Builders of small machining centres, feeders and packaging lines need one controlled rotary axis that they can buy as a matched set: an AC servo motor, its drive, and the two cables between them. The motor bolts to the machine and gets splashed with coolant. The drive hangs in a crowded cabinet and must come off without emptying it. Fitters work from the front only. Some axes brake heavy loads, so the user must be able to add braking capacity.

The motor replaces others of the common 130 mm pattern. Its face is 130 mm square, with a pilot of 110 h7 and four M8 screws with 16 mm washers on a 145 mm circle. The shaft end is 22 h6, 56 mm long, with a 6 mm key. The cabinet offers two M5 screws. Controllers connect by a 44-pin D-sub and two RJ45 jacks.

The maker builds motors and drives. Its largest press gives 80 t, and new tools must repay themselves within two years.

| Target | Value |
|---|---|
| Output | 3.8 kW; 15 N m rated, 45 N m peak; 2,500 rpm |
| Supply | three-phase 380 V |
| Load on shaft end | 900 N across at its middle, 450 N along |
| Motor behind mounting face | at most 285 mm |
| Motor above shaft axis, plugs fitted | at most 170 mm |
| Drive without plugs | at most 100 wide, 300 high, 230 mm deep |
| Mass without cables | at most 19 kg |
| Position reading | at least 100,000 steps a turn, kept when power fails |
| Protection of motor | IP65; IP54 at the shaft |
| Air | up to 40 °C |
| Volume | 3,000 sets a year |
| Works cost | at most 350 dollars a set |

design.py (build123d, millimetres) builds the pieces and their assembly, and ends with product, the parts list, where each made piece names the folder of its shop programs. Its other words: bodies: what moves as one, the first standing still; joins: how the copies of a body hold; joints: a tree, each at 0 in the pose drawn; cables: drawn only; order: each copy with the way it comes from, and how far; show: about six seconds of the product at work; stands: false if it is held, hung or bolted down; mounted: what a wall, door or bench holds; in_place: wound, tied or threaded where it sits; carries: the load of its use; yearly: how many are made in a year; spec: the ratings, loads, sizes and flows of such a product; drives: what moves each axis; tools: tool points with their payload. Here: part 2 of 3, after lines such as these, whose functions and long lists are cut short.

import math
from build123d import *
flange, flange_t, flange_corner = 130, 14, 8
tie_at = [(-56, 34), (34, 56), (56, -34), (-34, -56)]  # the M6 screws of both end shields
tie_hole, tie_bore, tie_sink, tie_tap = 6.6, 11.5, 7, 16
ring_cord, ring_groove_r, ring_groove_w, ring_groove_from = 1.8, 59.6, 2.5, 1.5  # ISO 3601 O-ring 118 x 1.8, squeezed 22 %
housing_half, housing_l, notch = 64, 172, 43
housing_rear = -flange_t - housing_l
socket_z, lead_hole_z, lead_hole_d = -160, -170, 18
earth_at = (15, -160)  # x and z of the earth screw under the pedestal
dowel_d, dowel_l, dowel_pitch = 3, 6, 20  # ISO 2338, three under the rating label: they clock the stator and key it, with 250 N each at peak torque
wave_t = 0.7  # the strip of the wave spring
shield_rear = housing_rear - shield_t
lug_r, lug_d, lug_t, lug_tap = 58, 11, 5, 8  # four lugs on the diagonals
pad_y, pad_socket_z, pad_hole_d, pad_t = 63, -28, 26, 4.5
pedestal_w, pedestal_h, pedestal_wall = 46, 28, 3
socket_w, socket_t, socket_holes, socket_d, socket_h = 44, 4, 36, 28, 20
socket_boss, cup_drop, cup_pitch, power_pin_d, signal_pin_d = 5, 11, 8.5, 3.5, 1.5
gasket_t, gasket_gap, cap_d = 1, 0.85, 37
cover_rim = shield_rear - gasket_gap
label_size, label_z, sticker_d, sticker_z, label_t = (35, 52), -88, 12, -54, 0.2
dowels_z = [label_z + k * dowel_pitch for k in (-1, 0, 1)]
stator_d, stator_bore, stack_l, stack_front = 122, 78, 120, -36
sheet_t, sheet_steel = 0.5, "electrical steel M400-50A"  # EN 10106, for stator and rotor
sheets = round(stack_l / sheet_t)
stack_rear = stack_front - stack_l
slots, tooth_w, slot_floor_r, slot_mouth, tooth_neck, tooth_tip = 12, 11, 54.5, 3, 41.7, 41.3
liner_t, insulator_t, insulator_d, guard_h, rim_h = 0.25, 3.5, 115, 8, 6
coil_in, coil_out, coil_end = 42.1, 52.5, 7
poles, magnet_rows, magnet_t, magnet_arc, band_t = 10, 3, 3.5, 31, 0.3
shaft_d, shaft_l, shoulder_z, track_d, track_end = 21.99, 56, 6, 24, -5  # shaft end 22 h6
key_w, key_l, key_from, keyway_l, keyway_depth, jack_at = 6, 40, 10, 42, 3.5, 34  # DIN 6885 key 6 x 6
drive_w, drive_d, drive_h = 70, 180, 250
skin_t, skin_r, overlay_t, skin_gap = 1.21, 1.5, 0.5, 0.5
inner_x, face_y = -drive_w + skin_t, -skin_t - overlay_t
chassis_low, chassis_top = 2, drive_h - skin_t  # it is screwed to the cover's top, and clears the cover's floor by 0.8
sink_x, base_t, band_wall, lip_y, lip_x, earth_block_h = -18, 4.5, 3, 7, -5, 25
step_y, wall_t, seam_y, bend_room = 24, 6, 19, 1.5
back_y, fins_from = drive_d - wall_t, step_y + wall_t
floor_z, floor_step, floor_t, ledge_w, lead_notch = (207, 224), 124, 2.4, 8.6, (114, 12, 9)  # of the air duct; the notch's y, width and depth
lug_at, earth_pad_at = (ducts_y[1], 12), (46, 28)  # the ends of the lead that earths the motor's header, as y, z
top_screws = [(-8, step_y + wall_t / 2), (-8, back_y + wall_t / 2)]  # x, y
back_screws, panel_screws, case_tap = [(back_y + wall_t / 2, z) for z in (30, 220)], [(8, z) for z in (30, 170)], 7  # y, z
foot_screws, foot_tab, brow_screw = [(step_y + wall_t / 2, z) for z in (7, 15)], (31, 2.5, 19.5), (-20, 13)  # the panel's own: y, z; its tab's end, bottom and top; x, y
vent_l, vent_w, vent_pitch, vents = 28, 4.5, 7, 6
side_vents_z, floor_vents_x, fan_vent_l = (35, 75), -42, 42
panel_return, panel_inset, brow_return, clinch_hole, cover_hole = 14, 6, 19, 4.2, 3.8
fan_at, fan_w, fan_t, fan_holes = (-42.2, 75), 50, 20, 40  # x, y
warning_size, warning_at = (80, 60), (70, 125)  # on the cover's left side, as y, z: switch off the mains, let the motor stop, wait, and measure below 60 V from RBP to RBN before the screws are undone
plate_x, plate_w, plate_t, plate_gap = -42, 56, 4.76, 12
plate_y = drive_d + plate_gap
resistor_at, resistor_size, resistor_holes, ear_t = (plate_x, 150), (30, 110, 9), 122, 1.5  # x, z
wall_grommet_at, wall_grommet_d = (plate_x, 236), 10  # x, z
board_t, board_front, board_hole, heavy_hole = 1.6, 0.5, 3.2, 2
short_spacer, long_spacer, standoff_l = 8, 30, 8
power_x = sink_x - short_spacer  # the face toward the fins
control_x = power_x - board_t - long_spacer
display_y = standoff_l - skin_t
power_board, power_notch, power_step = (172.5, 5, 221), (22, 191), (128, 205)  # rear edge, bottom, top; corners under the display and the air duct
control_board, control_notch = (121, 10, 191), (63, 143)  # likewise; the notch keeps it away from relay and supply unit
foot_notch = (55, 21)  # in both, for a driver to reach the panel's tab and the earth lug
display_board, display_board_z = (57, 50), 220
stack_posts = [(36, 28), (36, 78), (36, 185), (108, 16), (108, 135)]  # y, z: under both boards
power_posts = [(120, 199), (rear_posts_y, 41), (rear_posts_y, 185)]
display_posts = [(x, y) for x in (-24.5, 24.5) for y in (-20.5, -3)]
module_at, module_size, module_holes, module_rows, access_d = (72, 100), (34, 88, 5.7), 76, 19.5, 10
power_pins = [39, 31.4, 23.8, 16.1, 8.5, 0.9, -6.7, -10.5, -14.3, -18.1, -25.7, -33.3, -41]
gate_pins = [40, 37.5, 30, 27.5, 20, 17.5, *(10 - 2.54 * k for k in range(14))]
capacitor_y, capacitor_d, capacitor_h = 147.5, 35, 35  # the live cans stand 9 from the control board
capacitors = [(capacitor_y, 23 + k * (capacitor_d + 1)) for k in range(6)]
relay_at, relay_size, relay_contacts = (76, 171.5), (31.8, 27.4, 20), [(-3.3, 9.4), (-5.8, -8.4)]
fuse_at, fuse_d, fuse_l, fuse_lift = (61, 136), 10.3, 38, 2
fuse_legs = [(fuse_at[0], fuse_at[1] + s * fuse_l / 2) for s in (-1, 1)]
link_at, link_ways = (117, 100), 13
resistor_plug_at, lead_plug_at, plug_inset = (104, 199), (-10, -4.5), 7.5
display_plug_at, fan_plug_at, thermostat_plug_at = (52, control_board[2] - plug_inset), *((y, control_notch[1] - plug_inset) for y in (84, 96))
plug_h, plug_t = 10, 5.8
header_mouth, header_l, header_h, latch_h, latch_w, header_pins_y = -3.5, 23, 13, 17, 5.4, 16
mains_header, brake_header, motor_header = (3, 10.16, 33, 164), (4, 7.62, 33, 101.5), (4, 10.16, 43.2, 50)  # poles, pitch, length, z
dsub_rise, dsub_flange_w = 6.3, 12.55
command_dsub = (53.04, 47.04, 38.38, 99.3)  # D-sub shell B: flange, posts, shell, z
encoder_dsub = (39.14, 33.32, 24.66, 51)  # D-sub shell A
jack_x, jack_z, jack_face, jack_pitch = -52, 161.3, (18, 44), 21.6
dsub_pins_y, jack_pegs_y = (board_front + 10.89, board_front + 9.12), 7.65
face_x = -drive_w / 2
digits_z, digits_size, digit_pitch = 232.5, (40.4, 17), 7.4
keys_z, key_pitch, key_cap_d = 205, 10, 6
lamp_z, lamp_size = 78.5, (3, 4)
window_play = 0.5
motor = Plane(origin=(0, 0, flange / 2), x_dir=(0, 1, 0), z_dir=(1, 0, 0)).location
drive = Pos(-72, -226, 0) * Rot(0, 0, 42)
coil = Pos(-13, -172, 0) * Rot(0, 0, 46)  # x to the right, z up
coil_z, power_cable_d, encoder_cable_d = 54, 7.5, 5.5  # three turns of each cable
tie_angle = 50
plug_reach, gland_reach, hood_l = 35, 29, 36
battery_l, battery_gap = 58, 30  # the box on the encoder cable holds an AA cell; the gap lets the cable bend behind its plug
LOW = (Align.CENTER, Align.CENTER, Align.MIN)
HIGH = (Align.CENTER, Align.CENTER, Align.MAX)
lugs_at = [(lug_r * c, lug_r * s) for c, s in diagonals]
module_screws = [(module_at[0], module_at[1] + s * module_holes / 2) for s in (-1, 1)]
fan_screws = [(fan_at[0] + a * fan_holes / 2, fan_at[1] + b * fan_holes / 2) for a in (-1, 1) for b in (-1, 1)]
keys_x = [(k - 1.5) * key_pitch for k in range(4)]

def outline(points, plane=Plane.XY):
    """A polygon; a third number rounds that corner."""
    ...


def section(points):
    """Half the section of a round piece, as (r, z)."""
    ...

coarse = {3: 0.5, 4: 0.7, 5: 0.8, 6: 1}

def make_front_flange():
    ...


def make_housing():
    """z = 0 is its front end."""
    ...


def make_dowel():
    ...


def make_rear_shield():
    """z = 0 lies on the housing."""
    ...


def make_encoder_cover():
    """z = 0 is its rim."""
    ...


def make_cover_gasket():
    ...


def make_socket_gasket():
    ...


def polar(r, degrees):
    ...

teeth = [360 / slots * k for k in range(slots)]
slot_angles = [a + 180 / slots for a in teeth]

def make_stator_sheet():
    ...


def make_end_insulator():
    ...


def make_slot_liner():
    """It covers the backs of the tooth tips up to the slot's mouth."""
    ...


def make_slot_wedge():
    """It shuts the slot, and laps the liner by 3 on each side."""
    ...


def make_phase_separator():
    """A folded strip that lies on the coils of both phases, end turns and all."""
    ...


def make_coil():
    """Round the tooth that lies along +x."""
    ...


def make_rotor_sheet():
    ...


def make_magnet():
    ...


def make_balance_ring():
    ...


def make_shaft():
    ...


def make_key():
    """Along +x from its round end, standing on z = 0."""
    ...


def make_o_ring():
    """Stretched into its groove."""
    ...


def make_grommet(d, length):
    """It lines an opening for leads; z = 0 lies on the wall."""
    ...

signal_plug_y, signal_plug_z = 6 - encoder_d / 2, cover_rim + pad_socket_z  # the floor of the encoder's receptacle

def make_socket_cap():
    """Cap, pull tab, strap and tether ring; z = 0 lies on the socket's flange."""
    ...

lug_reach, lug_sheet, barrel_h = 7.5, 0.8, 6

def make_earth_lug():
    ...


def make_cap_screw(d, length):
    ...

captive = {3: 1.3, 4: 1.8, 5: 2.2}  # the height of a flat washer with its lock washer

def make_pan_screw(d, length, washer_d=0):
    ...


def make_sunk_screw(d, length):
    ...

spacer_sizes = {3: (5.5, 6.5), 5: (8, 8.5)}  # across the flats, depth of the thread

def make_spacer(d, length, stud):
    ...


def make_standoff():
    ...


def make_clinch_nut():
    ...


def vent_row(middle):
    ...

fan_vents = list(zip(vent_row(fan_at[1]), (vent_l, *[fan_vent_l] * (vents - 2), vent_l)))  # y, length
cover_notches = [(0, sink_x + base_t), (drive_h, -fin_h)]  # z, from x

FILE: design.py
def make_drive_cover():
    """Left side, top and bottom in one; the bottom leaves fins and ducts open, the top shuts the ducts."""
    with BuildPart() as piece:
        with BuildSketch(Plane.XZ.offset(-face_y)):
            with Locations((0, drive_h / 2)):
                RectangleRounded(2 * drive_w, drive_h, skin_r + skin_t)
                RectangleRounded(-2 * inner_x, drive_h - 2 * skin_t, skin_r, mode=Mode.SUBTRACT)
                Rectangle(drive_w, drive_h, align=(Align.MIN, Align.CENTER), mode=Mode.SUBTRACT)
        extrude(amount=face_y - drive_d)
        with Locations(*[(x, fins_from, z) for z, x in cover_notches]):
            Box(drive_w, back_y - fins_from, 4 * skin_t, align=(Align.MIN, Align.MIN, Align.CENTER), mode=Mode.SUBTRACT)
        # Vents at the capacitors and over the fan, and screw holes
        with BuildSketch():
            with Locations(*[(floor_vents_x, y) for y in vent_row(capacitor_y)]):
                SlotOverall(vent_l, vent_w)
        extrude(amount=skin_t, mode=Mode.SUBTRACT)
        with BuildSketch(Plane.XY.offset(drive_h)):
            for y, length in fan_vents:
                with Locations((fan_at[0], y)):
                    SlotOverall(length, vent_w)
            with Locations(*fan_screws):
                Circle(2.25)
            with Locations(*top_screws, brow_screw):
                Circle(cover_hole / 2)
        extrude(amount=-skin_t, mode=Mode.SUBTRACT)
        with BuildSketch(Plane.YZ.offset(-drive_w)):
            with Locations(*[(y, z) for z in side_vents_z for y in vent_row(capacitor_y)]):
                SlotOverall(vent_l, vent_w, rotation=90)
            with Locations(*back_screws, *panel_screws):
                Circle(cover_hole / 2)
        extrude(amount=skin_t, mode=Mode.SUBTRACT)
    return piece.part


def header_outline(header, grow=0.0):
    """Seen from the front, x from the board: the shroud, and a channel for each of the plug's two latches."""
    count, pitch, length, _ = header
    with BuildSketch() as sketch:
        with Locations((header_h / 2, 0)):
            Rectangle(header_h + 2 * grow, length + 2 * grow)
        with Locations(*[(latch_h - 4, s * (count - 2) * pitch / 2) for s in (-1, 1)]):
            Rectangle(8 + 2 * grow, latch_w + 2 * grow)
    return sketch.sketch


def windows():
    """The openings of front panel and overlay, as (x, z)."""
    low, high = encoder_dsub[3] - encoder_dsub[0] / 2, command_dsub[3] + command_dsub[0] / 2
    with BuildSketch() as sketch:
        for header in (mains_header, brake_header, motor_header):
            with Locations((power_x, header[3])):
                add(header_outline(header, window_play))
        for middle, (w, h) in (((control_x + dsub_rise, (low + high) / 2), (dsub_flange_w + 0.6, high - low)), ((jack_x, jack_z), jack_face), ((face_x, digits_z), digits_size), ((lamp_x, lamp_z), lamp_size)):
            with Locations(middle):
                Rectangle(w + 2 * window_play, h + 2 * window_play)
        with Locations(*[(face_x + x, keys_z) for x in keys_x]):
            Circle(key_cap_d / 2 + window_play)
    return sketch.sketch


lamp_x = power_x - board_t - 2.2
panel_bend_x, foot_bend_x, brow_bend_z = inner_x + skin_t + skin_r, sink_x - skin_t - skin_r, chassis_top - skin_t - skin_r
panel_low, panel_high, bare_z = skin_t + skin_gap, chassis_top - skin_gap, earth_block_h - 0.5
brow_x = (inner_x + panel_inset, lip_x - 2)
standoffs_at = [(face_x + x, display_board_z + z) for x, z in display_posts]


def panel_face():
    """It leaves the earth block free, so that the earth screws bear on the chassis and hold nothing else."""
    with BuildSketch() as sketch:
        add(outline([(panel_bend_x, panel_low), (foot_bend_x, panel_low), (foot_bend_x, bare_z, 1), (0, bare_z, 1), (0, brow_bend_z, 1), (panel_bend_x, brow_bend_z)]))
        add(windows(), mode=Mode.SUBTRACT)
        with Locations(*standoffs_at):
            Circle(clinch_hole / 2, mode=Mode.SUBTRACT)
    return sketch.sketch


def return_section(outer, way, end):
    """A flange that is folded back from the face, as (across, y): its outer side lies at outer, the face toward way."""
    root, inner = outer + way * (skin_t + skin_r + 1), outer + way * skin_t
    return [(root, 0), (inner, 0, skin_r), (inner, end), (outer, end), (outer, -skin_t, skin_r + skin_t), (root, -skin_t)]


def make_front_panel():
    foot_end, foot_low, foot_high = foot_tab
    with BuildPart() as piece:
        with BuildSketch(Plane.XZ):
            add(panel_face())
        extrude(amount=skin_t)
        # Returns at the side and the top for the cover's screws, and a tab that is screwed to the chassis
        extrude(outline(return_section(inner_x, 1, panel_return), Plane.XY.offset(panel_inset)), drive_h - 2 * panel_inset, dir=(0, 0, 1))
        extrude(outline(return_section(chassis_top, -1, brow_return), Plane.ZY.offset(-brow_x[0])), brow_x[1] - brow_x[0], dir=(1, 0, 0))
        extrude(outline(return_section(sink_x, -1, foot_end), Plane.XY.offset(foot_low)), foot_high - foot_low, dir=(0, 0, 1))
        with Locations(*[Location((inner_x, y, z), (0, 90, 0)) for y, z in panel_screws], (*brow_screw, chassis_top - skin_t)):
            Cylinder(clinch_hole / 2, skin_t, align=LOW, mode=Mode.SUBTRACT)
        with Locations(*[Location((sink_x, y, z), (0, -90, 0)) for y, z in foot_screws]):
            Cylinder(cover_hole / 2, skin_t, align=LOW, mode=Mode.SUBTRACT)
    return piece.part


def overlay_outline():
    left, right, bare_x = inner_x + skin_gap, -0.5, sink_x - 1
    with BuildSketch() as sketch:
        add(outline([(left, panel_low, 2), (bare_x, panel_low, 1), (bare_x, bare_z, 4), (right, bare_z, 1), (right, panel_high, 2), (left, panel_high, 2)]))
        add(windows(), mode=Mode.SUBTRACT)
    return sketch.sketch


def make_overlay():
    with BuildPart() as piece:
        extrude(overlay_outline(), overlay_t, dir=(0, 0, 1))
    return piece.part


def insulating_outline():
    """As (y, z) on the chassis's inner face."""
    (foot_y, foot_z), (column_y, high), front, rear, low, top = foot_notch, power_step, step_y + 1, power_board[0] - 9, power_board[1] - 2, power_board[2] + 2
    with BuildSketch() as sketch:
        add(outline([(y, z, 2) for y, z in ((front, foot_z), (foot_y, foot_z), (foot_y, low), (rear, low), (rear, top), (column_y - 1, top), (column_y - 1, high + 1), (front, high + 1))]))
        with Locations(module_at):
            RectangleRounded(module_size[0] + 2, module_size[1] + 2, 2, mode=Mode.SUBTRACT)
        with Locations(*stack_posts, *power_posts):
            Circle(3.75, mode=Mode.SUBTRACT)
    return sketch.sketch


def make_insulating_sheet():
    with BuildPart() as piece:
        extrude(insulating_outline(), overlay_t, dir=(0, 0, 1))
    return piece.part


def make_warning_label():
    with BuildPart() as piece:
        with BuildSketch():
            RectangleRounded(*warning_size, 2)
        extrude(amount=label_t)
    return piece.part


# ================================================================ Drive: boards
def board_corners(size, *top_edge):
    """As (y, z), from the foot notch round the rear to the front; top_edge: the corners between, from the rear."""
    (rear, low, _), (foot_y, foot_z) = size, foot_notch
    return [(board_front, foot_z), (foot_y, foot_z, 2), (foot_y, low), (rear, low), *top_edge]


def header_pins(header):
    """From the top down, as (y, z)."""
    count, pitch, _, z = header
    return [(header_pins_y, z + ((count - 1) / 2 - k) * pitch) for k in range(count)]


def make_power_board():
    """As (-y, z): its parts side faces away from the fins."""
    (rear, _, top), (notch_y, notch_z), (column_y, high) = power_board, power_notch, power_step
    corners = board_corners(power_board, (rear, top), (column_y, top), (column_y, high, 2), (notch_y, high), (notch_y, notch_z, 2), (board_front, notch_z))
    heavy_pins = [*header_pins(mains_header), *header_pins(brake_header), *header_pins(motor_header), *((module_at[0] - module_rows, module_at[1] + z) for z in power_pins),
                  *((y, z + dz) for y, z in capacitors for dz in (-5, 5)), *fuse_legs, earth_pad_at]
    plug_pins, relay_pins = [(resistor_plug_at[0] + dy, resistor_plug_at[1]) for dy in (-3.96, 3.96)], [(relay_at[0] + dy, relay_at[1] + dz) for dy, dz in relay_contacts]
    with BuildPart() as piece:
        extrude(outline([(-y, *rest) for y, *rest in corners]), board_t, dir=(0, 0, 1))
        for places, d in ((stack_posts + power_posts, board_hole), (module_screws, access_d), (heavy_pins, heavy_hole), (plug_pins, 1.7), (relay_pins, 1.6)):
            with Locations(*[(-y, z) for y, z in places]):
                Hole(d / 2)
    return piece.part


def make_control_board():
    (rear, _, top), (notch_y, notch_z) = control_board, control_notch
    pegs = [*((y, dsub[3] + s * dsub[1] / 2) for y, dsub in zip(dsub_pins_y, (command_dsub, encoder_dsub)) for s in (-1, 1)),
            *((jack_pegs_y, jack_z + a * jack_pitch / 2 + b * 5.715) for a in (-1, 1) for b in (-1, 1))]
    with BuildPart() as piece:
        extrude(outline(board_corners(control_board, (rear, notch_z), (notch_y, notch_z, 2), (notch_y, top), (board_front, top))), board_t, dir=(0, 0, 1))
        with Locations(*stack_posts, *pegs):
            Hole(board_hole / 2)
    return piece.part


def make_display_board():
    with BuildPart() as piece:
        Box(*display_board, board_t, align=LOW)
        with Locations(*display_posts):
            Hole(board_hole / 2)
    return piece.part


# ================================================================ Drive: bought parts
# Those that show at the face are drawn as seen from the front, with z toward the viewer and z = 0 on the chassis's front.
def make_header(header):
    count, pitch, length, _ = header
    with BuildPart() as piece:
        with BuildSketch(Plane.XY.offset(-header_mouth)):
            add(header_outline(header))
        extrude(amount=-header_l)
        with BuildSketch(Plane.XY.offset(-header_mouth)):
            add(header_outline(header, -1.5))
        extrude(amount=-14, mode=Mode.SUBTRACT)
        with Locations(*[(header_h / 2 - 0.5, (k - (count - 1) / 2) * pitch, -header_mouth - 14) for k in range(count)]):
            Box(1.4, 1.4, 9, align=LOW)
        with Locations(*[(2, (k - (count - 2) / 2) * pitch, -header_mouth - 14) for k in range(count - 1)]):
            Box(2.4, 1, 13, align=LOW)
    return piece.part


def d_outline(length, width):
    lean = width * math.tan(math.radians(10))
    return outline([(-width / 2, lean - length / 2, 2.2), (width / 2, -length / 2, 2.2), (width / 2, length / 2, 2.2), (-width / 2, length / 2 - lean, 2.2)])


def make_dsub_shell(dsub):
    length, posts, shell, _ = dsub
    with BuildPart() as piece:
        with BuildSketch(Plane.XY.offset(-board_front)):
            RectangleRounded(dsub_flange_w, length, 1)
        extrude(amount=1)
        extrude(d_outline(shell, 7.9), 6.5, dir=(0, 0, 1))
        extrude(d_outline(shell - 1, 6.9), 7, both=True, mode=Mode.SUBTRACT)
        with BuildSketch():
            with Locations((0, -posts / 2), (0, posts / 2)):
                RegularPolygon(2.4, 6, major_radius=False)
                Circle(1.42, mode=Mode.SUBTRACT)  # 4-40 UNC
        extrude(amount=6)
    return piece.part


def make_dsub_insert(dsub, rows, pitch):
    length, _, shell, _ = dsub
    with BuildPart() as piece:
        with Locations((0, 0, -board_front)):
            Box(2 * dsub_rise, length, 14.5, align=HIGH)
        extrude(d_outline(shell - 1, 6.9), 6.3, both=True)
        with Locations(*[(x, (k - (count - 1) / 2) * pitch + shift, 6.3) for x, count, shift in rows for k in range(count)]):
            Cylinder(0.5, 4, align=HIGH, mode=Mode.SUBTRACT)
    return piece.part


def rj45_outline(size):
    """The opening of IEC 60603-7, 11.9 x 6.9 with the steps for the latch, times size."""
    half = [(-5, 5.95), (1.9, 5.95), (1.9, 3.15), (3.5, 3.15), (3.5, 2.05), (5, 2.05)]
    return outline([(size * x, -size * y) for x, y in half] + [(size * x, size * y) for x, y in half[::-1]])


def make_bus_jacks():
    """Two RJ45 behind one bezel, each with a wider mouth."""
    with BuildPart() as piece:
        with Locations((0, 0, 0.2)):
            Box(*jack_face, 2, align=LOW)
            with Locations((control_x - jack_x, 0)):
                Box(13.5, jack_pitch + 16, 21, align=(Align.MIN, Align.CENTER, Align.MAX))
        for size, depth, x in ((1.48, 1.7, 0.3), (1, 15, 1)):
            with BuildSketch(Plane.XY.offset(2.2)):
                with Locations((x, -jack_pitch / 2), (x, jack_pitch / 2)):
                    add(rj45_outline(size))
            extrude(amount=-depth, mode=Mode.SUBTRACT)
        with Locations((0, -jack_pitch / 2), (0, jack_pitch / 2)):
            with Locations(*[(-3.2, 1.02 * (k - 3.5), -7.5) for k in range(8)]):
                Box(0.45, 0.45, 11, rotation=(0, -16, 0))  # the contacts
            with Locations((-3.5, -8.5, 0.5), (-3.5, 8.5, 0.5)):
                Box(3, 1, 1.7, align=LOW)  # the fingers that touch a plug's screen
    return piece.part


def make_digits():
    """Five seven-segment digits with their points; it stands on z = 0."""
    with BuildPart() as piece:
        Box(*digits_size, standoff_l, align=LOW)
        with BuildSketch(Plane.XY.offset(standoff_l)):
            with GridLocations(digit_pitch, 0, 5, 1):
                with GridLocations(0, 3.9, 1, 3):
                    Rectangle(2.9, 0.8)
                with GridLocations(4, 3.9, 2, 2):
                    Rectangle(0.8, 2.9)
                with Locations((-3.3, -3.9)):
                    Rectangle(0.8, 0.8)
        extrude(amount=-0.8, mode=Mode.SUBTRACT)
    return piece.part


def make_push_key():
    with BuildPart() as piece:
        Box(6, 6, 3.6, align=LOW)
        revolve(section([(0, 3.6), (1.75, 3.6), (1.75, 5), (key_cap_d / 2, 5), (key_cap_d / 2, 11.5, 1.6), (0, 11.5)]), Axis.Z)
    return piece.part


def make_charge_lamp():
    with BuildPart() as piece:
        with Locations((0, 0, -board_front)):
            Box(2 * (power_x - board_t - lamp_x), 5, 7, align=HIGH)
            Box(*lamp_size, board_front - face_y, align=LOW)
    return piece.part


def make_power_module():
    """It lies on z = 0; its pins reach up to the board."""
    w, _, high = module_size
    with BuildPart() as piece:
        Box(*module_size, align=LOW)
        with Locations((0, -module_holes / 2), (0, module_holes / 2)):
            Hole(2.25)
        for side, pins, wide in ((1, power_pins, 1.6), (-1, gate_pins, 0.7)):
            with Locations(*[(side * (w / 2 + module_rows + 0.3) / 2, y, high - 2) for y in pins]):
                Box(module_rows + 0.3 - w / 2, wide, 0.6, align=LOW)
            with Locations(*[(side * module_rows, y, high - 2) for y in pins]):
                Box(0.6, wide, short_spacer + 2 - high, align=LOW)
    return piece.part


def make_capacitor():
    r = capacitor_d / 2
    with BuildPart() as piece:
        revolve(section([(0, 0), (r, 0, 1), (r, 3), (r - 0.8, 4), (r, 5), (r, capacitor_h, 1.5), (r - 4, capacitor_h), (r - 4, capacitor_h - 0.4), (0, capacitor_h - 0.4)]), Axis.Z)
    return piece.part


def make_potted(size):
    with BuildPart() as piece:
        Box(*size, align=LOW)
        fillet(piece.edges().filter_by(Axis.Z), 0.8)
    return piece.part


def make_fuse():
    """It lies along y on its two solder tabs."""
    r, end = fuse_d / 2, fuse_l / 2
    with BuildPart() as piece:
        with Locations((0, 0, fuse_lift + r)):
            Cylinder(r - 0.3, fuse_l, rotation=(90, 0, 0))
            with Locations((0, 4.75 - end), (0, end - 4.75)):
                Cylinder(r, 9.5, rotation=(90, 0, 0))
        with Locations((0, -end), (0, end)):
            Box(4, 0.8, fuse_lift + r, align=LOW)
    return piece.part


def make_lead_plug(ways, pitch):
    """A wire-to-board socket with its keyed plug in it, as one body"""
    with BuildPart() as piece:
        Box((ways - 1) * pitch + 5, plug_t, plug_h - 3, align=LOW)
        Box((ways - 1) * pitch + 3.4, 4.2, plug_h, align=LOW)
    return piece.part


def make_link_half(high):
    with BuildPart() as piece:
        Box(5.08, 2.54 * link_ways, high, align=LOW)
    return piece.part


def make_brake_resistor():
    with BuildPart() as piece:
        Box(*resistor_size, align=LOW)
        chamfer(piece.edges().filter_by(Axis.Y).group_by(Axis.Z)[-1], 2)
        Box(resistor_size[0] - 8, resistor_holes + 10, ear_t, align=LOW)
        with Locations((0, -resistor_holes / 2), (0, resistor_holes / 2)):
            Hole(2.25)
    return piece.part


def make_fan():
    with BuildPart() as piece:
        with BuildSketch():
            RectangleRounded(fan_w, fan_w, 4)
            Circle(fan_w / 2 - 1.2, mode=Mode.SUBTRACT)
            with GridLocations(fan_holes, fan_holes, 2, 2):
                Circle(1.65, mode=Mode.SUBTRACT)
        extrude(amount=fan_t)
        with Locations((0, 0, fan_t)):
            Cylinder(11, fan_t - 2, align=HIGH)
            with PolarLocations(0, 2):
                Box(2.5, fan_w - 2, 1.5, rotation=(0, 0, 45), align=HIGH)
        with Locations((0, 0, 7)):
            with PolarLocations(16.5, 7):
                Box(12.5, 11, 0.8, rotation=(40, 0, 0))
    return piece.part


# ================================================================ Cable ends
def make_elbow_plug(contacts, pin_d):
    """The coupling nut points along -x, the gland along -z."""
    nut_r = socket_d / 2 + 1.8
    with BuildPart() as piece:
        Sphere(9.6)
        revolve(section([(0, 0), (9.5, 0), (9.5, -12), (8.5, -13.5), (8.5, -16), (10, -16), (10, -gland_reach, 3), (0, -gland_reach)]), Axis.Z)
        revolve(outline([(0, 0), (0, 9.5), (-11, 9.5), (-11, 13, 1), (-20, 13, 1), (-20, 11.5), (-22, 11.5), (-22, nut_r, 1.5), (-plug_reach, nut_r, 0.6), (-plug_reach, socket_d / 2),
                         (-25, socket_d / 2), (-25, 10.9), (1 - plug_reach, 10.9), (1 - plug_reach, 0)]), Axis.X)
        with Locations(Plane.YZ.offset(1 - plug_reach)):
            with Locations(*contacts):
                Cylinder(pin_d / 2, 10, align=LOW, mode=Mode.SUBTRACT)
            with Locations((0, -10.5)):
                Box(2.7, 2.4, 9, align=LOW, mode=Mode.SUBTRACT)  # for the socket's rib: plugged in, the cable leaves to the rear
        for x, r in ((-28.5, nut_r), (-15.5, 13)):
            with Locations(Plane.YZ.offset(x)):
                with PolarLocations(r + 0.6, 12, 7):
                    Box(2.4, 2.6, 6.5, mode=Mode.SUBTRACT)
        with Locations((0, 0, -21.5)):
            with PolarLocations(10.5, 8, 20):
                Box(2.2, 3, 8, mode=Mode.SUBTRACT)
    return piece.part


def make_hood():
    """A D-sub shell A plug in its hood; the cable enters at z = 0."""
    w = encoder_dsub[0] / 2 + 0.5
    with BuildPart() as piece:
        extrude(outline([(-7, 0, 1), (7, 0, 1), (7, 5), (w, 15, 3), (w, hood_l - 6), (-w, hood_l - 6), (-w, 15, 3), (-7, 5)], Plane.XZ), 7.5, both=True)
        with BuildSketch(Plane.XY.offset(hood_l - 6)):
            add(d_outline(encoder_dsub[2] + 1.6, 9.4), rotation=90)
            add(d_outline(encoder_dsub[2] + 0.6, 8.4), rotation=90, mode=Mode.SUBTRACT)
            with GridLocations(encoder_dsub[1], 0, 2, 1):
                Circle(1.42)
        extrude(amount=6)
        with GridLocations(encoder_dsub[1], 0, 2, 1):
            with Locations((0, 0, 6)):
                Cylinder(2.8, 12, align=LOW)
        # A sunk panel and a screw's pocket in each half, and the seam between them
        for side in (-1, 1):
            with Locations((0, side * 7.5, 22)):
                Box(20, 1, 9, mode=Mode.SUBTRACT)
            with Locations((0, side * 7.5, 9)):
                Cylinder(2.2, 4, rotation=(90, 0, 0), mode=Mode.SUBTRACT)
            with Locations((side * w, 0, 15)):
                Box(0.8, 0.4, hood_l - 6 - 15, align=LOW, mode=Mode.SUBTRACT)
    return piece.part


def make_battery_box():
    """The encoder cable enters at both ends, on the z axis, and its cores pass beside the cell; z = 0 is the end toward the drive's plug."""
    with BuildPart() as piece:
        with Locations((7.75, 0, 0)):
            Box(25.5, 18, battery_l, align=HIGH)
        fillet(piece.edges().filter_by(Axis.Z), 1.5)
    return piece.part


def make_core_marker():
    """On the core, behind its fork terminal."""
    with BuildPart() as piece:
        revolve(section([(1.2, -6), (1.9, -6), (1.9, -1), (1.2, -1)]), Axis.Z)
    return piece.part


def make_fork_sleeve():
    with BuildPart() as piece:
        revolve(section([(0, 0), (2.3, 0), (2.3, 4), (1.8, 5.5), (1.8, 9), (0, 9)]), Axis.Z)
    return piece.part


def make_fork():
    with BuildPart() as piece:
        extrude(outline([(-1.4, 9), (1.4, 9), (2.9, 11.5), (2.9, 17), (1.6, 17), (1.6, 12.5, 1.5), (-1.6, 12.5, 1.5), (-1.6, 17), (-2.9, 17), (-2.9, 11.5)], Plane.XZ), 0.4, both=True)
    return piece.part


# ================================================================ Places
def on_motor(x, y, z, turn=(0, 0, 0)):
    return motor * Location((x, y, z), turn)


def on_top(x, y, z):
    """On the motor, with z up and x away from the viewer."""
    return on_motor(x, y, z, (-90, 0, 0))


def facing_front(x, y, z):
    return drive * Location((x, y, z), (90, 0, 0))


def facing_rear(x, y, z):
    return drive * Location((x, y, z), (-90, 0, 0))


def facing_left(x, y, z):
    return drive * Plane(origin=(x, y, z), x_dir=(0, -1, 0), z_dir=(-1, 0, 0)).location


def facing_right(x, y, z):
    return drive * Plane(origin=(x, y, z), x_dir=(0, 1, 0), z_dir=(1, 0, 0)).location


OVER = (180, 0, 0)
parts_x = power_x - board_t
pedestal_y = housing_half + gasket_gap
power_socket_y = pedestal_y + pedestal_h + gasket_gap
sockets_at = [(power_socket_y, socket_z), (pad_y + gasket_gap, cover_rim + pad_socket_z)]
gasket_sink = (gasket_t - gasket_gap) / 2
stack_mid = stack_front - stack_l / 2
link_socket_h = 8.5
power_plug = coil * Pos(16, -21, 56)
encoder_plug = coil * Pos(30, 19, 51) * Rot(0, 0, -55) * Rot(0, 8, 0)
hood = coil * Pos(-59, 27, 33 + battery_l + battery_gap) * Rot(0, 0, 104)
forks = [coil * Pos(x, y, z) * Rot(0, 158, 0) for x, y, z in ((52, -21, 43), (45, -21, 39), (53, -15, 43), (46, -15, 39))]


# ================================================================ Cables
def through(place, points):
    """A cable's way from (point, direction) pairs in the coordinates of place."""
    turn = Location((0, 0, 0), place.orientation)
    return [["frame", [round(v, 2) for v in (place * Pos(p)).position], [round(v, 3) for v in (turn * Pos(Vector(way).normalized())).position]] for p, way in points]


def rounded(corners, radius):
    """Straight runs from corner to corner, joined by bends of that radius."""
    corners = [Vector(c) for c in corners]
    ways = [(b - a).normalized() for a, b in zip(corners, corners[1:])]
    points = [(corners[0], ways[0])]
    for corner, before, after in zip(corners[1:], ways, ways[1:]):
        lead = radius * math.tan(math.radians(before.get_angle(after)) / 2)
        points += [(corner - before * lead, before), (corner + after * lead, after)]
    points.append((corners[-1], ways[-1]))
    return [p for p, q in zip(points, [None] + points) if q is None or (p[0] - q[0]).length > 0.3]


def cable(d, finish, place, points):
    return {"d": d, "finish": finish, "through": through(place, points)}


coil_face, link_z, lead_z = stack_rear - insulator_t - coil_end, -173, -175.5


def coil_link(start, end, r, in_front=False):
    """From the end of one coil round to another's."""
    steps, (face, z) = max(2, round(abs(end - start) / 30)), [2 * stack_mid - z if in_front else z for z in (coil_face, link_z)]
    return rounded([(*polar(r, start), face), *[(*polar(r, start + (end - start) * k / steps), z) for k in range(steps + 1)], (*polar(r, end), face)], 6)


def pedestal_loop(level, *onward):
    """From the winding plug half round the pedestal's wall: slack that lets the plug be lifted 40 mm, clear of the rim. onward: (x, z) of further corners."""
    y = power_socket_y - socket_boss - 1.5 - 2.5 * level
    return [(x, y, z) for x, z in (*((x, socket_z + z) for x, z in ((2, 9.8), (2, 17.5), (-10, 17.5), (-17.5, 10), (-17.5, -10))), *onward)]


def phase_lead(level, x, y, *angles):
    """Round the pedestal, down through the grommet, to the first coil of its phase."""
    corners = [(x, y), *(polar(46, a) for a in angles)]
    return rounded([*pedestal_loop(level, (x, lead_z)), *((*at, lead_z) for at in corners), (*corners[-1], coil_face)], 7.5)


def earth_lead():
    x, z = earth_at[0], earth_at[1] - lug_reach
    return rounded([*pedestal_loop(0, (0, socket_z - 17.5), (x, z)), (x, housing_half + barrel_h, z)], 7.5)


def encoder_lead():
    """It is soldered to its socket on the bench; half a turn round the encoder lets it be plugged in while the cover is held aside."""
    low, high, bend = signal_plug_y - plug_h, pad_y + gasket_gap - cup_drop, 13.6
    corners = [(0, low), (0, low - bend), (19.5, low - bend), (40, -21), (40, 18), (19.5, high - bend), (0, high - bend), (0, high)]
    return rounded([(x, y, signal_plug_z) for x, y in corners], bend)


plug_x = control_x + plug_t / 2


def down_to_plug(x, y, at, way):
    """From the air duct's notch to a plug on the control board, with slack for the cover to come off."""
    return [(x, y, 180), (plug_x, at[0] + way, 158), (plug_x, at[0] + way, at[1] + plug_h)]


def fan_lead(side):
    x, y, z = inner_x + 3 - side, lead_notch[0] - 4, chassis_top - fan_t / 2
    return rounded([(x, fan_at[1] + fan_w / 2, z), (x, y, z), *down_to_plug(x, y, fan_plug_at, 1.25 * side)], 4.5)


def from_resistor(dx, dz, x, y):
    """From the braking resistor's top through the back wall and the air duct to a point over its notch."""
    (at_x, at_z), behind = wall_grommet_at, plate_y - resistor_size[2] / 2
    return [(at_x + 7 * dx, behind, resistor_at[1] + resistor_size[1] / 2), (at_x + dx, behind, at_z + dz), (at_x + dx, back_y - 12, at_z + dz), (x, y, at_z + dz)]


def resistor_lead(side):
    x, y, (plug_y, z) = inner_x + 7.5, lead_notch[0] + 2 * side, resistor_plug_at
    return rounded([*from_resistor(1.6 * side, -1, x, y), (x, y, z), (parts_x - plug_h - 8, plug_y + 4 * side, z), (parts_x - plug_h, plug_y + 4 * side, z)], 6.5)


def thermostat_lead(side):
    x, y = inner_x + 3 - side, lead_notch[0] + 4
    return rounded([*from_resistor(side, 1.8, x, y), *down_to_plug(x, y, thermostat_plug_at, 2.5 * side)], 4.5)


def display_lead(k):
    """One of six cores, under the air duct and well away from the live parts of the power board."""
    (y, top), z, turn_y, under, aside = display_plug_at, display_board_z + lead_plug_at[1], 24, floor_z[0] - 6, 2.5 * (k - 2.5)
    x, run_x = face_x + lead_plug_at[0] + aside, plug_x + 0.65 * aside
    return rounded([(x, display_y + board_t + plug_h, z), (x, turn_y, z), (run_x, turn_y, under), (run_x, y + aside, under), (plug_x, y + aside, top + plug_h)], 5)


def board_earth_lead():
    (y, z), out = (lug_at[0] - lug_reach, lug_at[1]), parts_x - 10
    return rounded([(sink_x - barrel_h, y, z), (out, y, z), (out, *earth_pad_at), (parts_x, *earth_pad_at)], 7.5)


def coil_tie():
    """Once round all turns of both cables."""
    middle, across = Vector(polar(1, tie_angle)[0], 0, polar(1, tie_angle)[1]), Vector(0, 1, 0)
    ring = [(42, -9.3), (51, -9.3), (51, 6.3), (31, 6.3), (31, -9.3), (41, -9.3)]
    return rounded([middle * r + across * y + Vector(0, 0, coil_z) for r, y in ring], 4.5)


def turns(r0, r1, start, end, y0, y1):
    """Part of the coil, clockwise from one angle to the other."""
    steps = round((start - end) / 45)
    spot = lambda f: Vector(*polar(r0 + (r1 - r0) * f, start + (end - start) * f), y0 + (y1 - y0) * f)
    upright = lambda v: Vector(v.X, v.Z, v.Y)
    return [(upright(spot(k / steps)) + Vector(0, 0, coil_z), upright(spot(k / steps + 0.001) - spot(k / steps))) for k in range(steps + 1)]


def at_end(place, z, way):
    """A point on a cable end's axis, and the cable's way there, in the coil's coordinates."""
    local = coil.inverse() * place
    return (local * Pos(0, 0, z)).position, (local * Pos(0, 0, way)).position - local.position


def backward(points):
    return [(at, -Vector(way)) for at, way in points[::-1]]


sheath_end = (Vector(37, -13, 67), Vector(0.4, -0.1, -1))
power_run = [at_end(power_plug, -gland_reach, -1), ((-8, -15, 4), (-1, 0.3, 0)), *turns(50, 33, 215, -585, -4.5, -4.5), *turns(34, 38, -630, -675, -8, -12), sheath_end]
encoder_run = [at_end(encoder_plug, -gland_reach, -1), ((4, 14, 3), (-1, -0.35, 0)), *turns(34, 51, 190, -810, 2.5, 2.5), ((-36, 14, 5), (-1, 0.5, 0.25)), at_end(hood, -battery_gap - battery_l, 1)]

# Rails:
#   mains 3 x 380 V, 12 A rms, at the header L1 L2 L3 (41 A), behind the cabinet's 25 A breaker and contactor; varistors across the lines; earth at the two screws in the chassis
#   bus 540 V, 705 uF, 8 A mean and 15 A rms, 37 A rms at peak, from the module's rectifier through a 40 A fuse, the precharge resistor and its 40 A relay; RBP and RBN bring it out
#   24 V 0.5 A from the supply unit, isolated: through the link the control board, which feeds the fan and makes 5 V 0.8 A and 3.3 V 0.3 A
#   15 V 0.2 A from the supply unit, on the bus's minus: the module's gate drivers, the relay, and 5 V 0.05 A for isolators and shunt amplifiers
# Motor: the module's inverter (50 A), header U V W PE (41 A), power cable 4 x 1.5 mm2, four-pin socket and winding plug (50 A), leads; 10 A, 30 A at peak, trip at 75 A
# Encoder: RS-485 and 5 V at CN2, 3.6 V for the turn counter from the battery box, encoder cable, seven-pin socket, lead, signal plug; the screens of CN1 and CN2 go to the chassis
#   the RS-485 pairs of CN2 and of the bus jacks CN3A and CN3B each have a TVS array behind their sockets; the encoder's pair is biased on the control board, the bus by its master
# Braking resistor: the module's chopper, once the installer's plug links RBD to RBC; its thermostat raises the alarm, and its thermal fuse opens if the chopper fails short
# Stop button and limit switches: optocoupler inputs at CN1; without enable the gate array blocks all gate signals,
#   and the alarm output (50 mA) drops the contactor through a relay. The motor has no brake; CN1 has an output for one.
# Both cables are unplugged and the sockets capped, as the kit is delivered.
cables = [
    # Each phase passes its four coils as +, -, +, -; their voltages stand at 225, 105 and 345 electrical degrees. The last two links are the star point
    cable(2.4, "red plastic", motor, phase_lead(3, -3, 53.5, 120)),
    cable(2.4, "white plastic", motor, phase_lead(2, 0, 46)),
    cable(2.4, "blue plastic", motor, phase_lead(1, 3, 52, 45, 0)),
    cable(2.4, "yellow green plastic", motor, earth_lead()),
    *[cable(2, "copper", motor, coil_link(*link)) for link in ((150, 330, 51), (60, -120, 43.5), (30, 210, 48.5), (180, 270, 46), (270, 300, 48.5))],
    *[cable(2, "copper", motor, coil_link(a, b, 47, True)) for a, b in zip(teeth[::2], teeth[1::2])],
    cable(4.5, "grey plastic", motor, encoder_lead()),
    cable(1.3, "red plastic", drive, fan_lead(1)),
    cable(1.3, "black plastic", drive, fan_lead(-1)),
    *[cable(2, "white plastic", drive, resistor_lead(side)) for side in (-1, 1)],  # in glass sleeving
    *[cable(1.3, "black plastic", drive, thermostat_lead(side)) for side in (-1, 1)],
    *[cable(1.3, "grey plastic", drive, display_lead(k)) for k in range(6)],
    cable(2.4, "yellow green plastic", drive, board_earth_lead()),
    cable(1.4, "black plastic", coil, coil_tie()),
    cable(power_cable_d, "black rubber", coil, backward(power_run)),
    *[cable(2.4, colour + " plastic", coil, [(sheath_end[0] + Vector(dx, dy, 0), sheath_end[1]), at_end(fork, -6, 1), at_end(fork, 0, 1)])
      for colour, fork, (dx, dy) in zip(("white", "red", "blue", "yellow green"), forks, ((1.3, -1.3), (-1.3, -1.3), (1.3, 1.3), (-1.3, 1.3)))],
    *[cable(encoder_cable_d, "black rubber", coil, half) for half in (backward(encoder_run[:13]), encoder_run[12:])],  # one cable, from its middle to the motor's plug and to the battery box
    cable(encoder_cable_d, "black rubber", coil, [at_end(hood, -battery_gap, 1), at_end(hood, 0, 1)]),  # and on to the drive's plug
]


# ================================================================ Product
def copies(name, first, last=None):
    return [f"{name}-{k}" for k in (range(first, last + 1) if last else range(1, first + 1))]


def way(place, vector):
    return [round(v, 6) for v in (place * Pos(vector)).position - place.position]


def put(names, direction=None, travel=30):
    step = {"put": names if isinstance(names, list) else [names if names[0] == "@" or names[-1].isdigit() and "-" in names else names + "-1"]}
    return {**step, "from": direction, "travel": travel} if direction else step


def made(folder, material, finish, **more):
    return {"folder": folder, "material": material, "finish": finish, **more}


def bought(name, material, finish, grams=None, **more):
    return {"bought": name, "material": material, "finish": finish, **({"grams": grams} if grams else {}), **more}


def thread(male, d, start, end, pitch=None):
    return {"male": male, "d": d, "pitch": pitch or coarse[d], "from": list(start), "to": list(end)}


def sems(d, length, kind="spring washers"):
    return bought(f"pan head screw M{d}x{length} with captive flat and {kind}", "steel", "nickel", threads=[thread(True, d, (0, 0, 0), (0, 0, captive[d] - length))])


def spacer(d, length, stud, material="brass", finish="brass"):
    return bought(f"hexagon spacer M{d}x{length}, male-female", material, finish, threads=[thread(True, d, (0, 0, 0), (0, 0, -stud)), thread(False, d, (0, 0, length), (0, 0, length - spacer_sizes[d][1]))])


AHEAD, BEHIND, UP = [1, 0, 0], [-1, 0, 0], [0, 0, 1]
LEFT, RIGHT, FRONT, REAR = (way(drive, v) for v in ((-1, 0, 0), (1, 0, 0), (0, -1, 0), (0, 1, 0)))
stator_sheets, rotor_sheets, magnets = copies("Stator sheet", sheets), copies("Rotor sheet", sheets), copies("Magnet", poles * magnet_rows)
on_power_board = ["Mains header-1", "Brake header-1", "Motor header-1", "Power module-1"]
over_power_board = [*copies("Bus capacitor", len(capacitors)), "Bus fuse-1", "Precharge relay-1", "Supply unit-1", "Link header-1", "Resistor plug-1", "Charge lamp-1"]
on_control_board = ["Bus jacks-1", "Link socket-1", "Display socket-1", "Fan plug-1", "Thermostat plug-1"]
on_display_board = ["Digits-1", *copies("Push key", 4)]
encoder_name = "absolute encoder 17 bit, 48 mm, RS-485, 5 V 0.1 A, with 16 bit turn counter on a 3.6 V battery, at most 0.1 mA"
command_name, feedback_name = "D-sub socket DB-44, right angle", "D-sub socket DA-15, right angle"
fork_name = "insulated fork terminal 1.5 mm2"

product = {
    "name": "AC servo motor 130 mm, 3.8 kW, with drive and cables",
    "yearly": 3000,
    "pieces": {
        "Front flange": made("front_flange", "aluminium A356", "aluminium", inside="black paint"),
        "Housing": made("housing", "aluminium 6063-T6", "#2c2b2a paint"),
        "Rear shield": made("rear_shield", "aluminium A356", "#2c2b2a paint"),
        "Encoder cover": made("encoder_cover", "aluminium A380", "#2c2b2a paint"),
        "Pedestal": made("pedestal", "aluminium 6063-T6", "#2c2b2a paint"),
        "Cover gasket": made("cover_gasket", "rubber NBR", "black rubber"),
        "Socket gasket": made("socket_gasket", "rubber NBR", "black rubber"),
        "Rating label": made("rating_label", "PET", "white plastic"),
        "Test sticker": made("test_sticker", "PET", "white plastic"),
        "Stator sheet": made("stator_sheet", sheet_steel, "steel"),  # its faces are insulated by a phosphate coat
        "Rotor sheet": made("rotor_sheet", sheet_steel, "steel"),  # likewise
        "End insulator": made("end_insulator", "PBT-GF30 V0", "#e6dfc8 plastic"),
        "Shaft": made("shaft", "steel C45", "steel"),
        "Key": bought("parallel key DIN 6885 6x6x40 with jacking hole", "steel C45", "steel"),
        "Balance ring": made("balance_ring", "aluminium 6061-T6", "aluminium"),
        "Slot liner": bought("aramid slot liner 0.25, class F", "paper", "#efe6c8 plastic", 1.2, flexible=True),
        "Slot wedge": bought("glass-polyester slot wedge 9 x 0.5, class F", "glass fibre", "#c9c58f plastic", 1, flexible=True),
        "Phase separator": bought("folded aramid phase separator 0.25, class F", "paper", "#efe6c8 plastic", 0.9, flexible=True),
        "Coil": bought("enamelled copper wire 1.0, inverter grade, class F, two windings of 21 turns in parallel", "copper", "copper", 88),
        "Dowel": {"bought": "ISO2338 3x6"},
        "Magnet": bought("arc magnet NdFeB N38SH, 76 x 69 x 40", "NdFeB", "nickel", 20.4),
        "Rotor band": bought("glass fibre banding tape 0.3", "glass fibre", "#c9c58f plastic", 15),
        "Front inner ring": {"bought": "BEARING 6205"},
        "Front outer ring": {"bought": "BEARING 6205"},
        "Rear inner ring": {"bought": "BEARING 6204"},
        "Rear outer ring": {"bought": "BEARING 6204"},
        "Bore circlip": bought("circlip DIN 472 52x2", "spring steel", "blackened steel", flexible=True),
        "Shaft circlip": bought("circlip DIN 471 25x1.2", "spring steel", "blackened steel", flexible=True),
        "Wave spring": bought(f"wave spring washer 46 x 39 x {wave_t}, 4.5 high when free, 150 N", "spring steel", "blackened steel", flexible=True),
        "Shaft seal": bought("radial shaft seal 24x42x7 NBR", "rubber NBR", "black rubber", 12),
        "O-ring": {"bought": "ORING 118x1.8"},
        "Grommet": bought("sleeve grommet for a hole of 18, silicone", "silicone", "black rubber", 0.5),
        "Encoder": bought(encoder_name, "aluminium", "dark grey plastic", 85),
        "Encoder hub": bought(encoder_name, "steel", "steel", 18),
        "Power socket": bought("round flanged socket, 4 pins of 3.5, 500 V 50 A", "zinc", "black paint", 60),
        "Encoder socket": bought("round flanged socket, 7 pins, 5 A", "zinc", "black paint", 55),
        "Winding plug": bought("keyed receptacle, 4 crimp contacts of 3.5, 500 V 50 A", "PA6", "white plastic", 8),
        "Signal plug": bought("keyed plug, 6 crimp contacts, pitch 2", "PA6", "white plastic", 0.5),
        "Socket cap": bought("tethered dust cap for a 28 mm socket", "rubber", "#303030 plastic", 13),
        "Earth lug": bought("ring lug M4, 1.5 mm2, right angle", "copper", "tin"),
        "Shield screw": {"bought": "ISO4762 M6x20", "finish": "zinc steel"},  # set with thread locker
        "Cap screw": {"bought": "ISO4762 M4x12"},  # likewise
        "Lug screw": sems(4, 8, "toothed washers"),
        "Pan screw": sems(3, 8, "toothed washers"),
        "Pedestal screw": sems(3, 40, "spring washers and a sealing patch"),
        "Socket screw": sems(3, 10, "spring washers and a sealing patch"),
        "Chassis": made("chassis", "aluminium 6063-T6", "black anodised"),
        "Drive cover": made("drive_cover", "steel DC01", "black paint"),
        "Front panel": made("front_panel", "steel DC01", "black paint"),
        "Air duct": made("air_duct", "PC-ABS V0", "black plastic"),
        "Mounting plate": made("mounting_plate", "aluminium 5052-H32", "aluminium"),
        "Overlay": made("overlay", "PC", "#14142e plastic"),
        "Warning label": made("warning_label", "PET", "#f2c500 plastic"),
        "Insulating sheet": made("insulating_sheet", "PC", "black plastic"),
        "Power board": made("power_board", "FR4", "green plastic"),
        "Control board": made("control_board", "FR4", "green plastic"),
        "Display board": made("display_board", "FR4", "green plastic"),
        "Power module": bought("IGBT module with rectifier, chopper, gate drivers and overtemperature trip, loss 90 W, 1200 V 50 A", "epoxy", "black plastic", 48),  # on thermal grease
        "Bus capacitor": bought("snap-in electrolytic capacitor 470 uF 400 V, high-ripple grade, 105 C, ripple 5 A at 60 C, 35 x 35", "aluminium", "#1d2c5c plastic", 48),
        "Bus fuse": bought("fuse 10 x 38 with solder tabs, gR 40 A 700 V DC", "ceramic", "white plastic", 9),
        "Precharge relay": bought("power relay 40 A, coil 12 V 0.9 W", "plastic", "black plastic", 28),
        "Supply unit": bought("flyback converter 15 W, 200 to 800 V in, 24 V and 15 V out", "plastic", "dark grey plastic", 45),
        "Brake resistor": bought("braking resistor 75 ohm 60 W in an aluminium case, with thermostat and thermal fuse", "aluminium", "aluminium", 85),
        "Fan": bought("fan 50 x 20, 24 V 4 W, 9 l/s free, 200 Pa", "plastic", "black plastic", 40),
        "Mains header": bought("pluggable header 3 poles, pitch 10.16, 630 V 41 A", "PA6", "#e9e5c6 plastic", 10, inside="#7d7a5a plastic"),
        "Brake header": bought("pluggable header 4 poles, pitch 7.62, 630 V 20 A", "PA6", "#e9e5c6 plastic", 10, inside="#7d7a5a plastic"),
        "Motor header": bought("pluggable header 4 poles, pitch 10.16, 630 V 41 A", "PA6", "#e9e5c6 plastic", 13, inside="#7d7a5a plastic"),
        "Command socket": bought(command_name, "PBT", "#101028 plastic", 10),
        "Command shell": bought(command_name, "steel", "nickel", 7),
        "Feedback socket": bought(feedback_name, "PBT", "#101028 plastic", 7),
        "Feedback shell": bought(feedback_name, "steel", "nickel", 5),
        "Bus jacks": bought("two RJ45 jacks behind one bezel", "PBT", "#e8e4e0 paint", 10, inside="black plastic"),
        "Digits": bought("LED display, 5 digits, common cathode", "plastic", "#6a6a78 plastic", 6, inside="#dcdcdc plastic"),
        "Push key": bought("tactile switch 6 x 6 with round cap", "plastic", "black plastic", 0.5),
        "Charge lamp": bought("LED red 2 V 2 mA in a right-angle holder", "plastic", "#b8b8c4 plastic", 0.3),
        "Link header": bought("stacking pin header 2 x 13, 2.54", "plastic", "black plastic", 5),
        "Link socket": bought("socket strip 2 x 13, 2.54", "plastic", "black plastic", 2),
        "Display plug": bought("JST XH socket and plug, 6 ways", "PA6", "white plastic", 1),
        "Display socket": bought("JST XH side-entry socket and plug, 6 ways", "PA6", "white plastic", 1),
        "Fan plug": bought("JST XH side-entry socket and plug, 2 ways", "PA6", "white plastic", 0.5),
        "Thermostat plug": bought("JST XH side-entry socket and plug, 3 ways", "PA6", "white plastic", 0.6),
        "Resistor plug": bought("JST VH socket and plug, 2 ways, pitch 7.92, 10 A", "PA6", "white plastic", 1),
        "Wall grommet": bought("sleeve grommet for a hole of 10, silicone", "silicone", "black rubber", 0.3),
        "Short spacer": spacer(3, short_spacer, base_t),
        "Long spacer": spacer(3, long_spacer, 6),
        "Plate spacer": spacer(5, plate_gap, wall_t, "stainless steel 303", "steel"),  # a poor conductor of the resistor's heat
        "Plate screw": {"bought": "ISO10642 M5x12"},  # set with thread locker
        "Standoff": {"bought": "STANDOFF M3x8"},
        "Clinch nut": {"bought": "CLINCH M3"},
        "Module screw": sems(4, 12),
        "Resistor screw": sems(4, 8),
        "Duct screw": sems(3, 8),
        "Fan screw": {"bought": "TAPPING 4.2x9.5"},
        "Earth screw": sems(5, 10),
        "Power plug": bought("round elbow plug, 4 contacts of 3.5, 500 V 50 A", "plastic", "black plastic", 32),
        "Encoder plug": bought("round elbow plug, 7 contacts, 5 A", "plastic", "black plastic", 30),
        "Feedback plug": bought("D-sub plug DA-15 in a hood", "plastic", "#b9c6d0 plastic", 22),
        "Battery box": bought("battery box for an encoder cable, with lithium cell AA 3.6 V 2.4 Ah", "plastic", "black plastic", 30),
        "Core marker": bought("marker sleeve for a core of 2.4", "PVC", "white plastic"),
        "Fork sleeve": bought(fork_name, "PVC", "#d8283c plastic"),
        "Fork": bought(fork_name, "copper", "tin"),
    },
    "bodies": {"frame": ["Housing-1"],
               "rotor": ["Shaft-1", "Key-1", *rotor_sheets, *magnets, "Rotor band-1", *copies("Balance ring", 2), "Front inner ring-1", "Rear inner ring-1", "Shaft circlip-1", "Encoder hub-1", "Cap screw-5"]},
    "joins": [
        *[[a, b, "glue"] for stack in (stator_sheets, rotor_sheets) for a, b in zip(stack, stack[1:])],
        *[[stack[k], seat, "glue"] for stack, seat in ((stator_sheets, "Housing-1"), (rotor_sheets, "Shaft-1")) for k in (0, -1)],
        *[[name, "Housing-1", "press"] for name in copies("Dowel", 3)], ["Winding plug-1", "Power socket-1", "press"], ["Signal plug-1", "Encoder-1", "press"],
        *[[name, "Shaft-1", "glue"] for name in copies("Balance ring", 2)],
        ["End insulator-1", stator_sheets[-1], "glue"], ["End insulator-2", stator_sheets[0], "glue"],
        *[[a, b, "glue"] for a, b in zip(copies("Slot liner", slots), copies("Coil", slots))],
        *[[name, "End insulator-1", "glue"] for name in copies("Coil", slots)],
        *[[a, b, "glue"] for a, b in zip(copies("Slot wedge", slots), copies("Slot liner", slots))],
        *[[a, b, "glue"] for a, b in zip(copies("Phase separator", slots // 2), copies("Coil", slots)[1::2])],
        *[[name, rotor_sheets[(k // poles * 2 + 1) * sheets // (2 * magnet_rows)], "glue"] for k, name in enumerate(magnets)],
        ["Rotor band-1", "Magnet-1", "glue"],
        *[[name, "Shaft-1", "press"] for name in ("Front inner ring-1", "Rear inner ring-1", "Key-1")],
        ["Shaft circlip-1", "Shaft-1", "snap"], ["Bore circlip-1", "Front flange-1", "snap"], ["Shaft seal-1", "Front flange-1", "press"],
        ["Grommet-1", "Housing-1", "press"], ["Wall grommet-1", "Chassis-1", "press"], ["Socket cap-1", "Power socket-1", "press"], ["Socket cap-2", "Encoder socket-1", "press"],
        ["Rating label-1", "Housing-1", "glue"], ["Test sticker-1", "Housing-1", "glue"],
        ["Overlay-1", "Front panel-1", "glue"], ["Insulating sheet-1", "Chassis-1", "glue"], ["Warning label-1", "Drive cover-1", "glue"],
        *[[name, "Front panel-1", "press"] for name in copies("Standoff", 4) + copies("Clinch nut", 3)],
        *[[name, "Power board-1", "solder"] for name in on_power_board + over_power_board],  # the capacitors are also bedded in silicone
        *[[name, "Control board-1", "solder"] for name in (*on_control_board, "Command socket-1", "Feedback socket-1")],
        *[[name, "Display board-1", "solder"] for name in (*on_display_board, "Display plug-1")],
    ],
    "joints": [{"name": "shaft", "type": "hinge", "on": "frame", "moves": "rotor", "at": list(motor.position), "axis": AHEAD}],
    "drives": [{"joint": "shaft", "by": ["Coil-1", "Magnet-1"], "rated": 15, "peak": 45, "speed": 15000, "brake": False}],
    "tools": [{"on": "Shaft-1", "at": [shaft_l / 2, 0, flange / 2], "payload_kg": 90}],
    "cables": cables,
    "order": [
        put("Housing"), put("Grommet", UP), put(copies("Dowel", 3), UP),
        {"group": "stator", "steps": [
            put(stator_sheets[0]), *[put(name, AHEAD, 10) for name in stator_sheets[1:]],
            put("End insulator-1", AHEAD), put("End insulator-2", BEHIND), put(copies("Slot liner", slots), AHEAD, 140),
            {"put": copies("Coil", slots), "in_place": "wound"}, put(copies("Slot wedge", slots), AHEAD, 150), put(copies("Phase separator", slots // 2), AHEAD, 150)]},
        put("@stator", AHEAD, 170),
        {"group": "rotor", "steps": [
            put("Shaft"), put("Balance ring-1", BEHIND, 200), *[put(name, BEHIND, 200) for name in rotor_sheets[::-1]], put("Balance ring-2", BEHIND, 80),
            *[put(name, way(motor, (*polar(1, 360 / poles * k), 0)), 15) for k, name in enumerate(magnets)],
            {"put": ["Rotor band-1"], "in_place": "wound"},
            {"group": "flange", "steps": [put("Front flange"), put(["Front inner ring-1", "Front outer ring-1"], BEHIND), put("Bore circlip", BEHIND, 10), put("O-ring-1", BEHIND)]},
            put("@flange", AHEAD, 90), put("Shaft circlip", AHEAD, 70), put("Shaft seal", AHEAD, 70), put(["Rear inner ring-1", "Rear outer ring-1"], BEHIND, 50)]},
        put("@rotor", AHEAD, 220), put(copies("Shield screw", 4), AHEAD),  # between two centres in the shaft's ends, which bear the magnets' pull
        {"group": "shield", "steps": [put("Rear shield"), put("Wave spring", AHEAD), put("O-ring-2", AHEAD)]},
        put("@shield", BEHIND, 50), put(copies("Shield screw", 5, 8), BEHIND),
        put(["Encoder-1", "Encoder hub-1"], BEHIND), put("Cap screw-5", BEHIND), put(copies("Pan screw", 2), BEHIND, 45),
        put("Signal plug", [0, 0, -1], 15), put("Cover gasket", BEHIND, 50),
        {"group": "encoder cover", "steps": [put("Encoder cover"), put("Socket gasket-3", UP), put("Encoder socket", UP), put(copies("Socket screw", 4), UP)]},
        put("@encoder cover", BEHIND, 50), put(copies("Cap screw", 4), BEHIND, 70),
        put("Earth lug-1", UP), put("Lug screw-1", UP), put("Socket gasket-1", UP), put("Pedestal", UP), put("Socket gasket-2", UP),
        {"group": "power socket", "steps": [put("Power socket"), put("Winding plug", [0, 0, -1])]},
        put("@power socket", UP), put(copies("Pedestal screw", 4), UP, 70), put(copies("Socket cap", 2), UP),
        put(["Rating label-1", "Test sticker-1", "Key-1"], UP),
        {"group": "drive", "steps": [
            put("Chassis"), put("Insulating sheet", LEFT, 60), put("Wall grommet", REAR), put("Earth lug-2", LEFT, 60), put("Lug screw-2", LEFT, 60),
            put("Air duct", LEFT, 60), put(copies("Duct screw", 3), LEFT, 60), put(copies("Short spacer", 8), LEFT, 60),
            {"group": "power", "steps": [put("Power board"), put(on_power_board, RIGHT), put(over_power_board, LEFT)]},
            put("@power", LEFT, 70), put(copies("Module screw", 2), LEFT, 60), put(copies("Long spacer", 5) + copies("Pan screw", 3, 5), LEFT, 60),
            {"group": "control", "steps": [put("Control board"), put(on_control_board, RIGHT), put(["Command socket-1", "Command shell-1"], RIGHT), put(["Feedback socket-1", "Feedback shell-1"], RIGHT)]},
            put("@control", LEFT), put(copies("Pan screw", 6, 10), LEFT),
            {"group": "panel", "steps": [
                put("Front panel"), put(copies("Standoff", 4), FRONT), put(copies("Clinch nut", 2), RIGHT, 10), put("Clinch nut-3", [0, 0, -1], 10),
                {"group": "display", "steps": [put("Display board"), put(on_display_board, FRONT), put("Display plug", REAR)]},
                put("@display", REAR), put(copies("Pan screw", 11, 14), REAR), put("Overlay", FRONT)]},
            put("@panel", FRONT, 40), put(copies("Pan screw", 22, 23), LEFT, 60), put(copies("Earth screw", 2), FRONT),
            {"group": "plate", "steps": [put("Mounting plate"), put("Brake resistor", FRONT), put(copies("Resistor screw", 2), FRONT)]},
            put(copies("Plate spacer", 4), REAR), put("@plate", REAR), put(copies("Plate screw", 4), REAR),
            {"group": "cover", "steps": [put("Drive cover"), put("Warning label", LEFT), put("Fan", RIGHT, 70), put(copies("Fan screw", 4), UP)]},
            put("@cover", LEFT, 80), put(copies("Pan screw", 15, 18), LEFT), put(copies("Pan screw", 19, 21), UP)]},
        put("@drive", UP, 200),
        put("Power plug", UP, 130), put("Encoder plug", UP, 130), put(["Feedback plug-1", "Battery box-1"], UP, 130),
        *[put([f"Core marker-{k}", f"Fork sleeve-{k}", f"Fork-{k}"], way(coil, (0, -1, 0)), 40) for k in (4, 3, 2, 1)],
    ],
    "show": [{"move": {"shaft": 90}, "seconds": 0.8}, {"move": {"shaft": 180}, "seconds": 0.8}, {"move": {"shaft": 1260}, "seconds": 2.6, "steady": True}, {"move": {"shaft": 0}, "seconds": 2}],
    "carries": [{"on": ["Shaft-1"], "newtons": 900}],
    "stands": False,
    "mounted": ["Front flange-1", "Mounting plate-1"],
    "spec": {
        "grams": 16500,
        "volts": 380, "watts": 3800,
        "mates": [["Front flange-1", "PCD 145"]],
        "loads": [{"joint": "shaft", "newton_metres": 45}, {"on": "Shaft-1", "newtons": 450, "way": BEHIND, "at": [shaft_l, 0, flange / 2]}],
    },
}

if __name__ == "__main__":
    stator_sheet, rotor_sheet, magnet, insulator, liner, winding = make_stator_sheet(), make_rotor_sheet(), make_magnet(), make_end_insulator(), make_slot_liner(), make_coil()
    balance_ring, socket_gasket, socket_cap, capacitor, push_key = make_balance_ring(), make_socket_gasket(), make_socket_cap(), make_capacitor(), make_push_key()
    shield_screw, cap_screw, pan_screw, pedestal_screw, socket_screw = make_cap_screw(6, 20), make_cap_screw(4, 12), make_pan_screw(3, 8, 6), make_pan_screw(3, 40, 7), make_pan_screw(3, 10, 7)
    module_screw, resistor_screw, fan_screw, earth_screw = make_pan_screw(4, 12, 8), make_pan_screw(4, 8, 8), make_pan_screw(4.2, 9.5), make_pan_screw(5, 10, 10.5)
    short_post, long_post, standoff, clinch_nut = make_spacer(3, short_spacer, base_t), make_spacer(3, long_spacer, 6), make_standoff(), make_clinch_nut()
    plate_post, plate_screw, duct_screw = make_spacer(5, plate_gap, wall_t), make_sunk_screw(5, 12), make_pan_screw(3, 8, 6)
    o_ring, dowel, fork_sleeve, fork, marker = make_o_ring(), make_dowel(), make_fork_sleeve(), make_fork(), make_core_marker()
    wedge, separator, earth_lug, lug_screw = make_slot_wedge(), make_phase_separator(), make_earth_lug(), make_pan_screw(4, 8, 8)
    ring_z = ring_groove_from + ring_groove_w / 2
    assembly = Compound(children=[
        on_motor(0, 0, -flange_t) * make_housing(),  # Housing-1
        motor * make_front_flange(),  # Front flange-1
        on_motor(0, 0, housing_rear) * make_rear_shield(),  # Rear shield-1
        *[on_motor(0, 0, z) * o_ring for z in (-flange_t - ring_z, housing_rear + ring_z)],  # O-ring
        on_top(0, housing_half, lead_hole_z) * make_grommet(lead_hole_d, 4.2),  # Grommet-1
        *[on_top(0, housing_half - dowel_l, z) * dowel for z in dowels_z],  # Dowel
        on_motor(0, 0, cover_rim - gasket_sink) * make_cover_gasket(),  # Cover gasket-1
        on_motor(0, 0, cover_rim) * make_encoder_cover(),  # Encoder cover-1
        *[on_motor(x, y, -tie_sink) * shield_screw for x, y in tie_at],  # Shield screw
        *[on_motor(x, y, shield_rear + tie_sink, OVER) * shield_screw for x, y in tie_at],  # Shield screw
        *[on_motor(x, y, cover_rim - lug_t, OVER) * cap_screw for x, y in lugs_at],  # Cap screw
        *[on_motor(0, 0, stack_rear + k * sheet_t) * stator_sheet for k in range(sheets)],  # Stator sheet
        on_motor(0, 0, stack_front) * insulator,  # End insulator-1
        on_motor(0, 0, stack_rear, OVER) * insulator,  # End insulator-2
        *[on_motor(0, 0, stack_mid, (0, 0, a)) * liner for a in slot_angles],  # Slot liner
        *[on_motor(0, 0, stack_mid, (0, 0, a)) * wedge for a in slot_angles],  # Slot wedge
        *[on_motor(0, 0, stack_mid, (0, 0, a)) * separator for a in slot_angles[1::2]],  # Phase separator
        *[on_motor(0, 0, stack_mid, (0, 0, a)) * winding for a in teeth],  # Coil
        motor * make_shaft(),  # Shaft-1
        on_top(0, shaft_d / 2 - keyway_depth, key_from) * Rot(0, 0, -90) * make_key(),  # Key-1
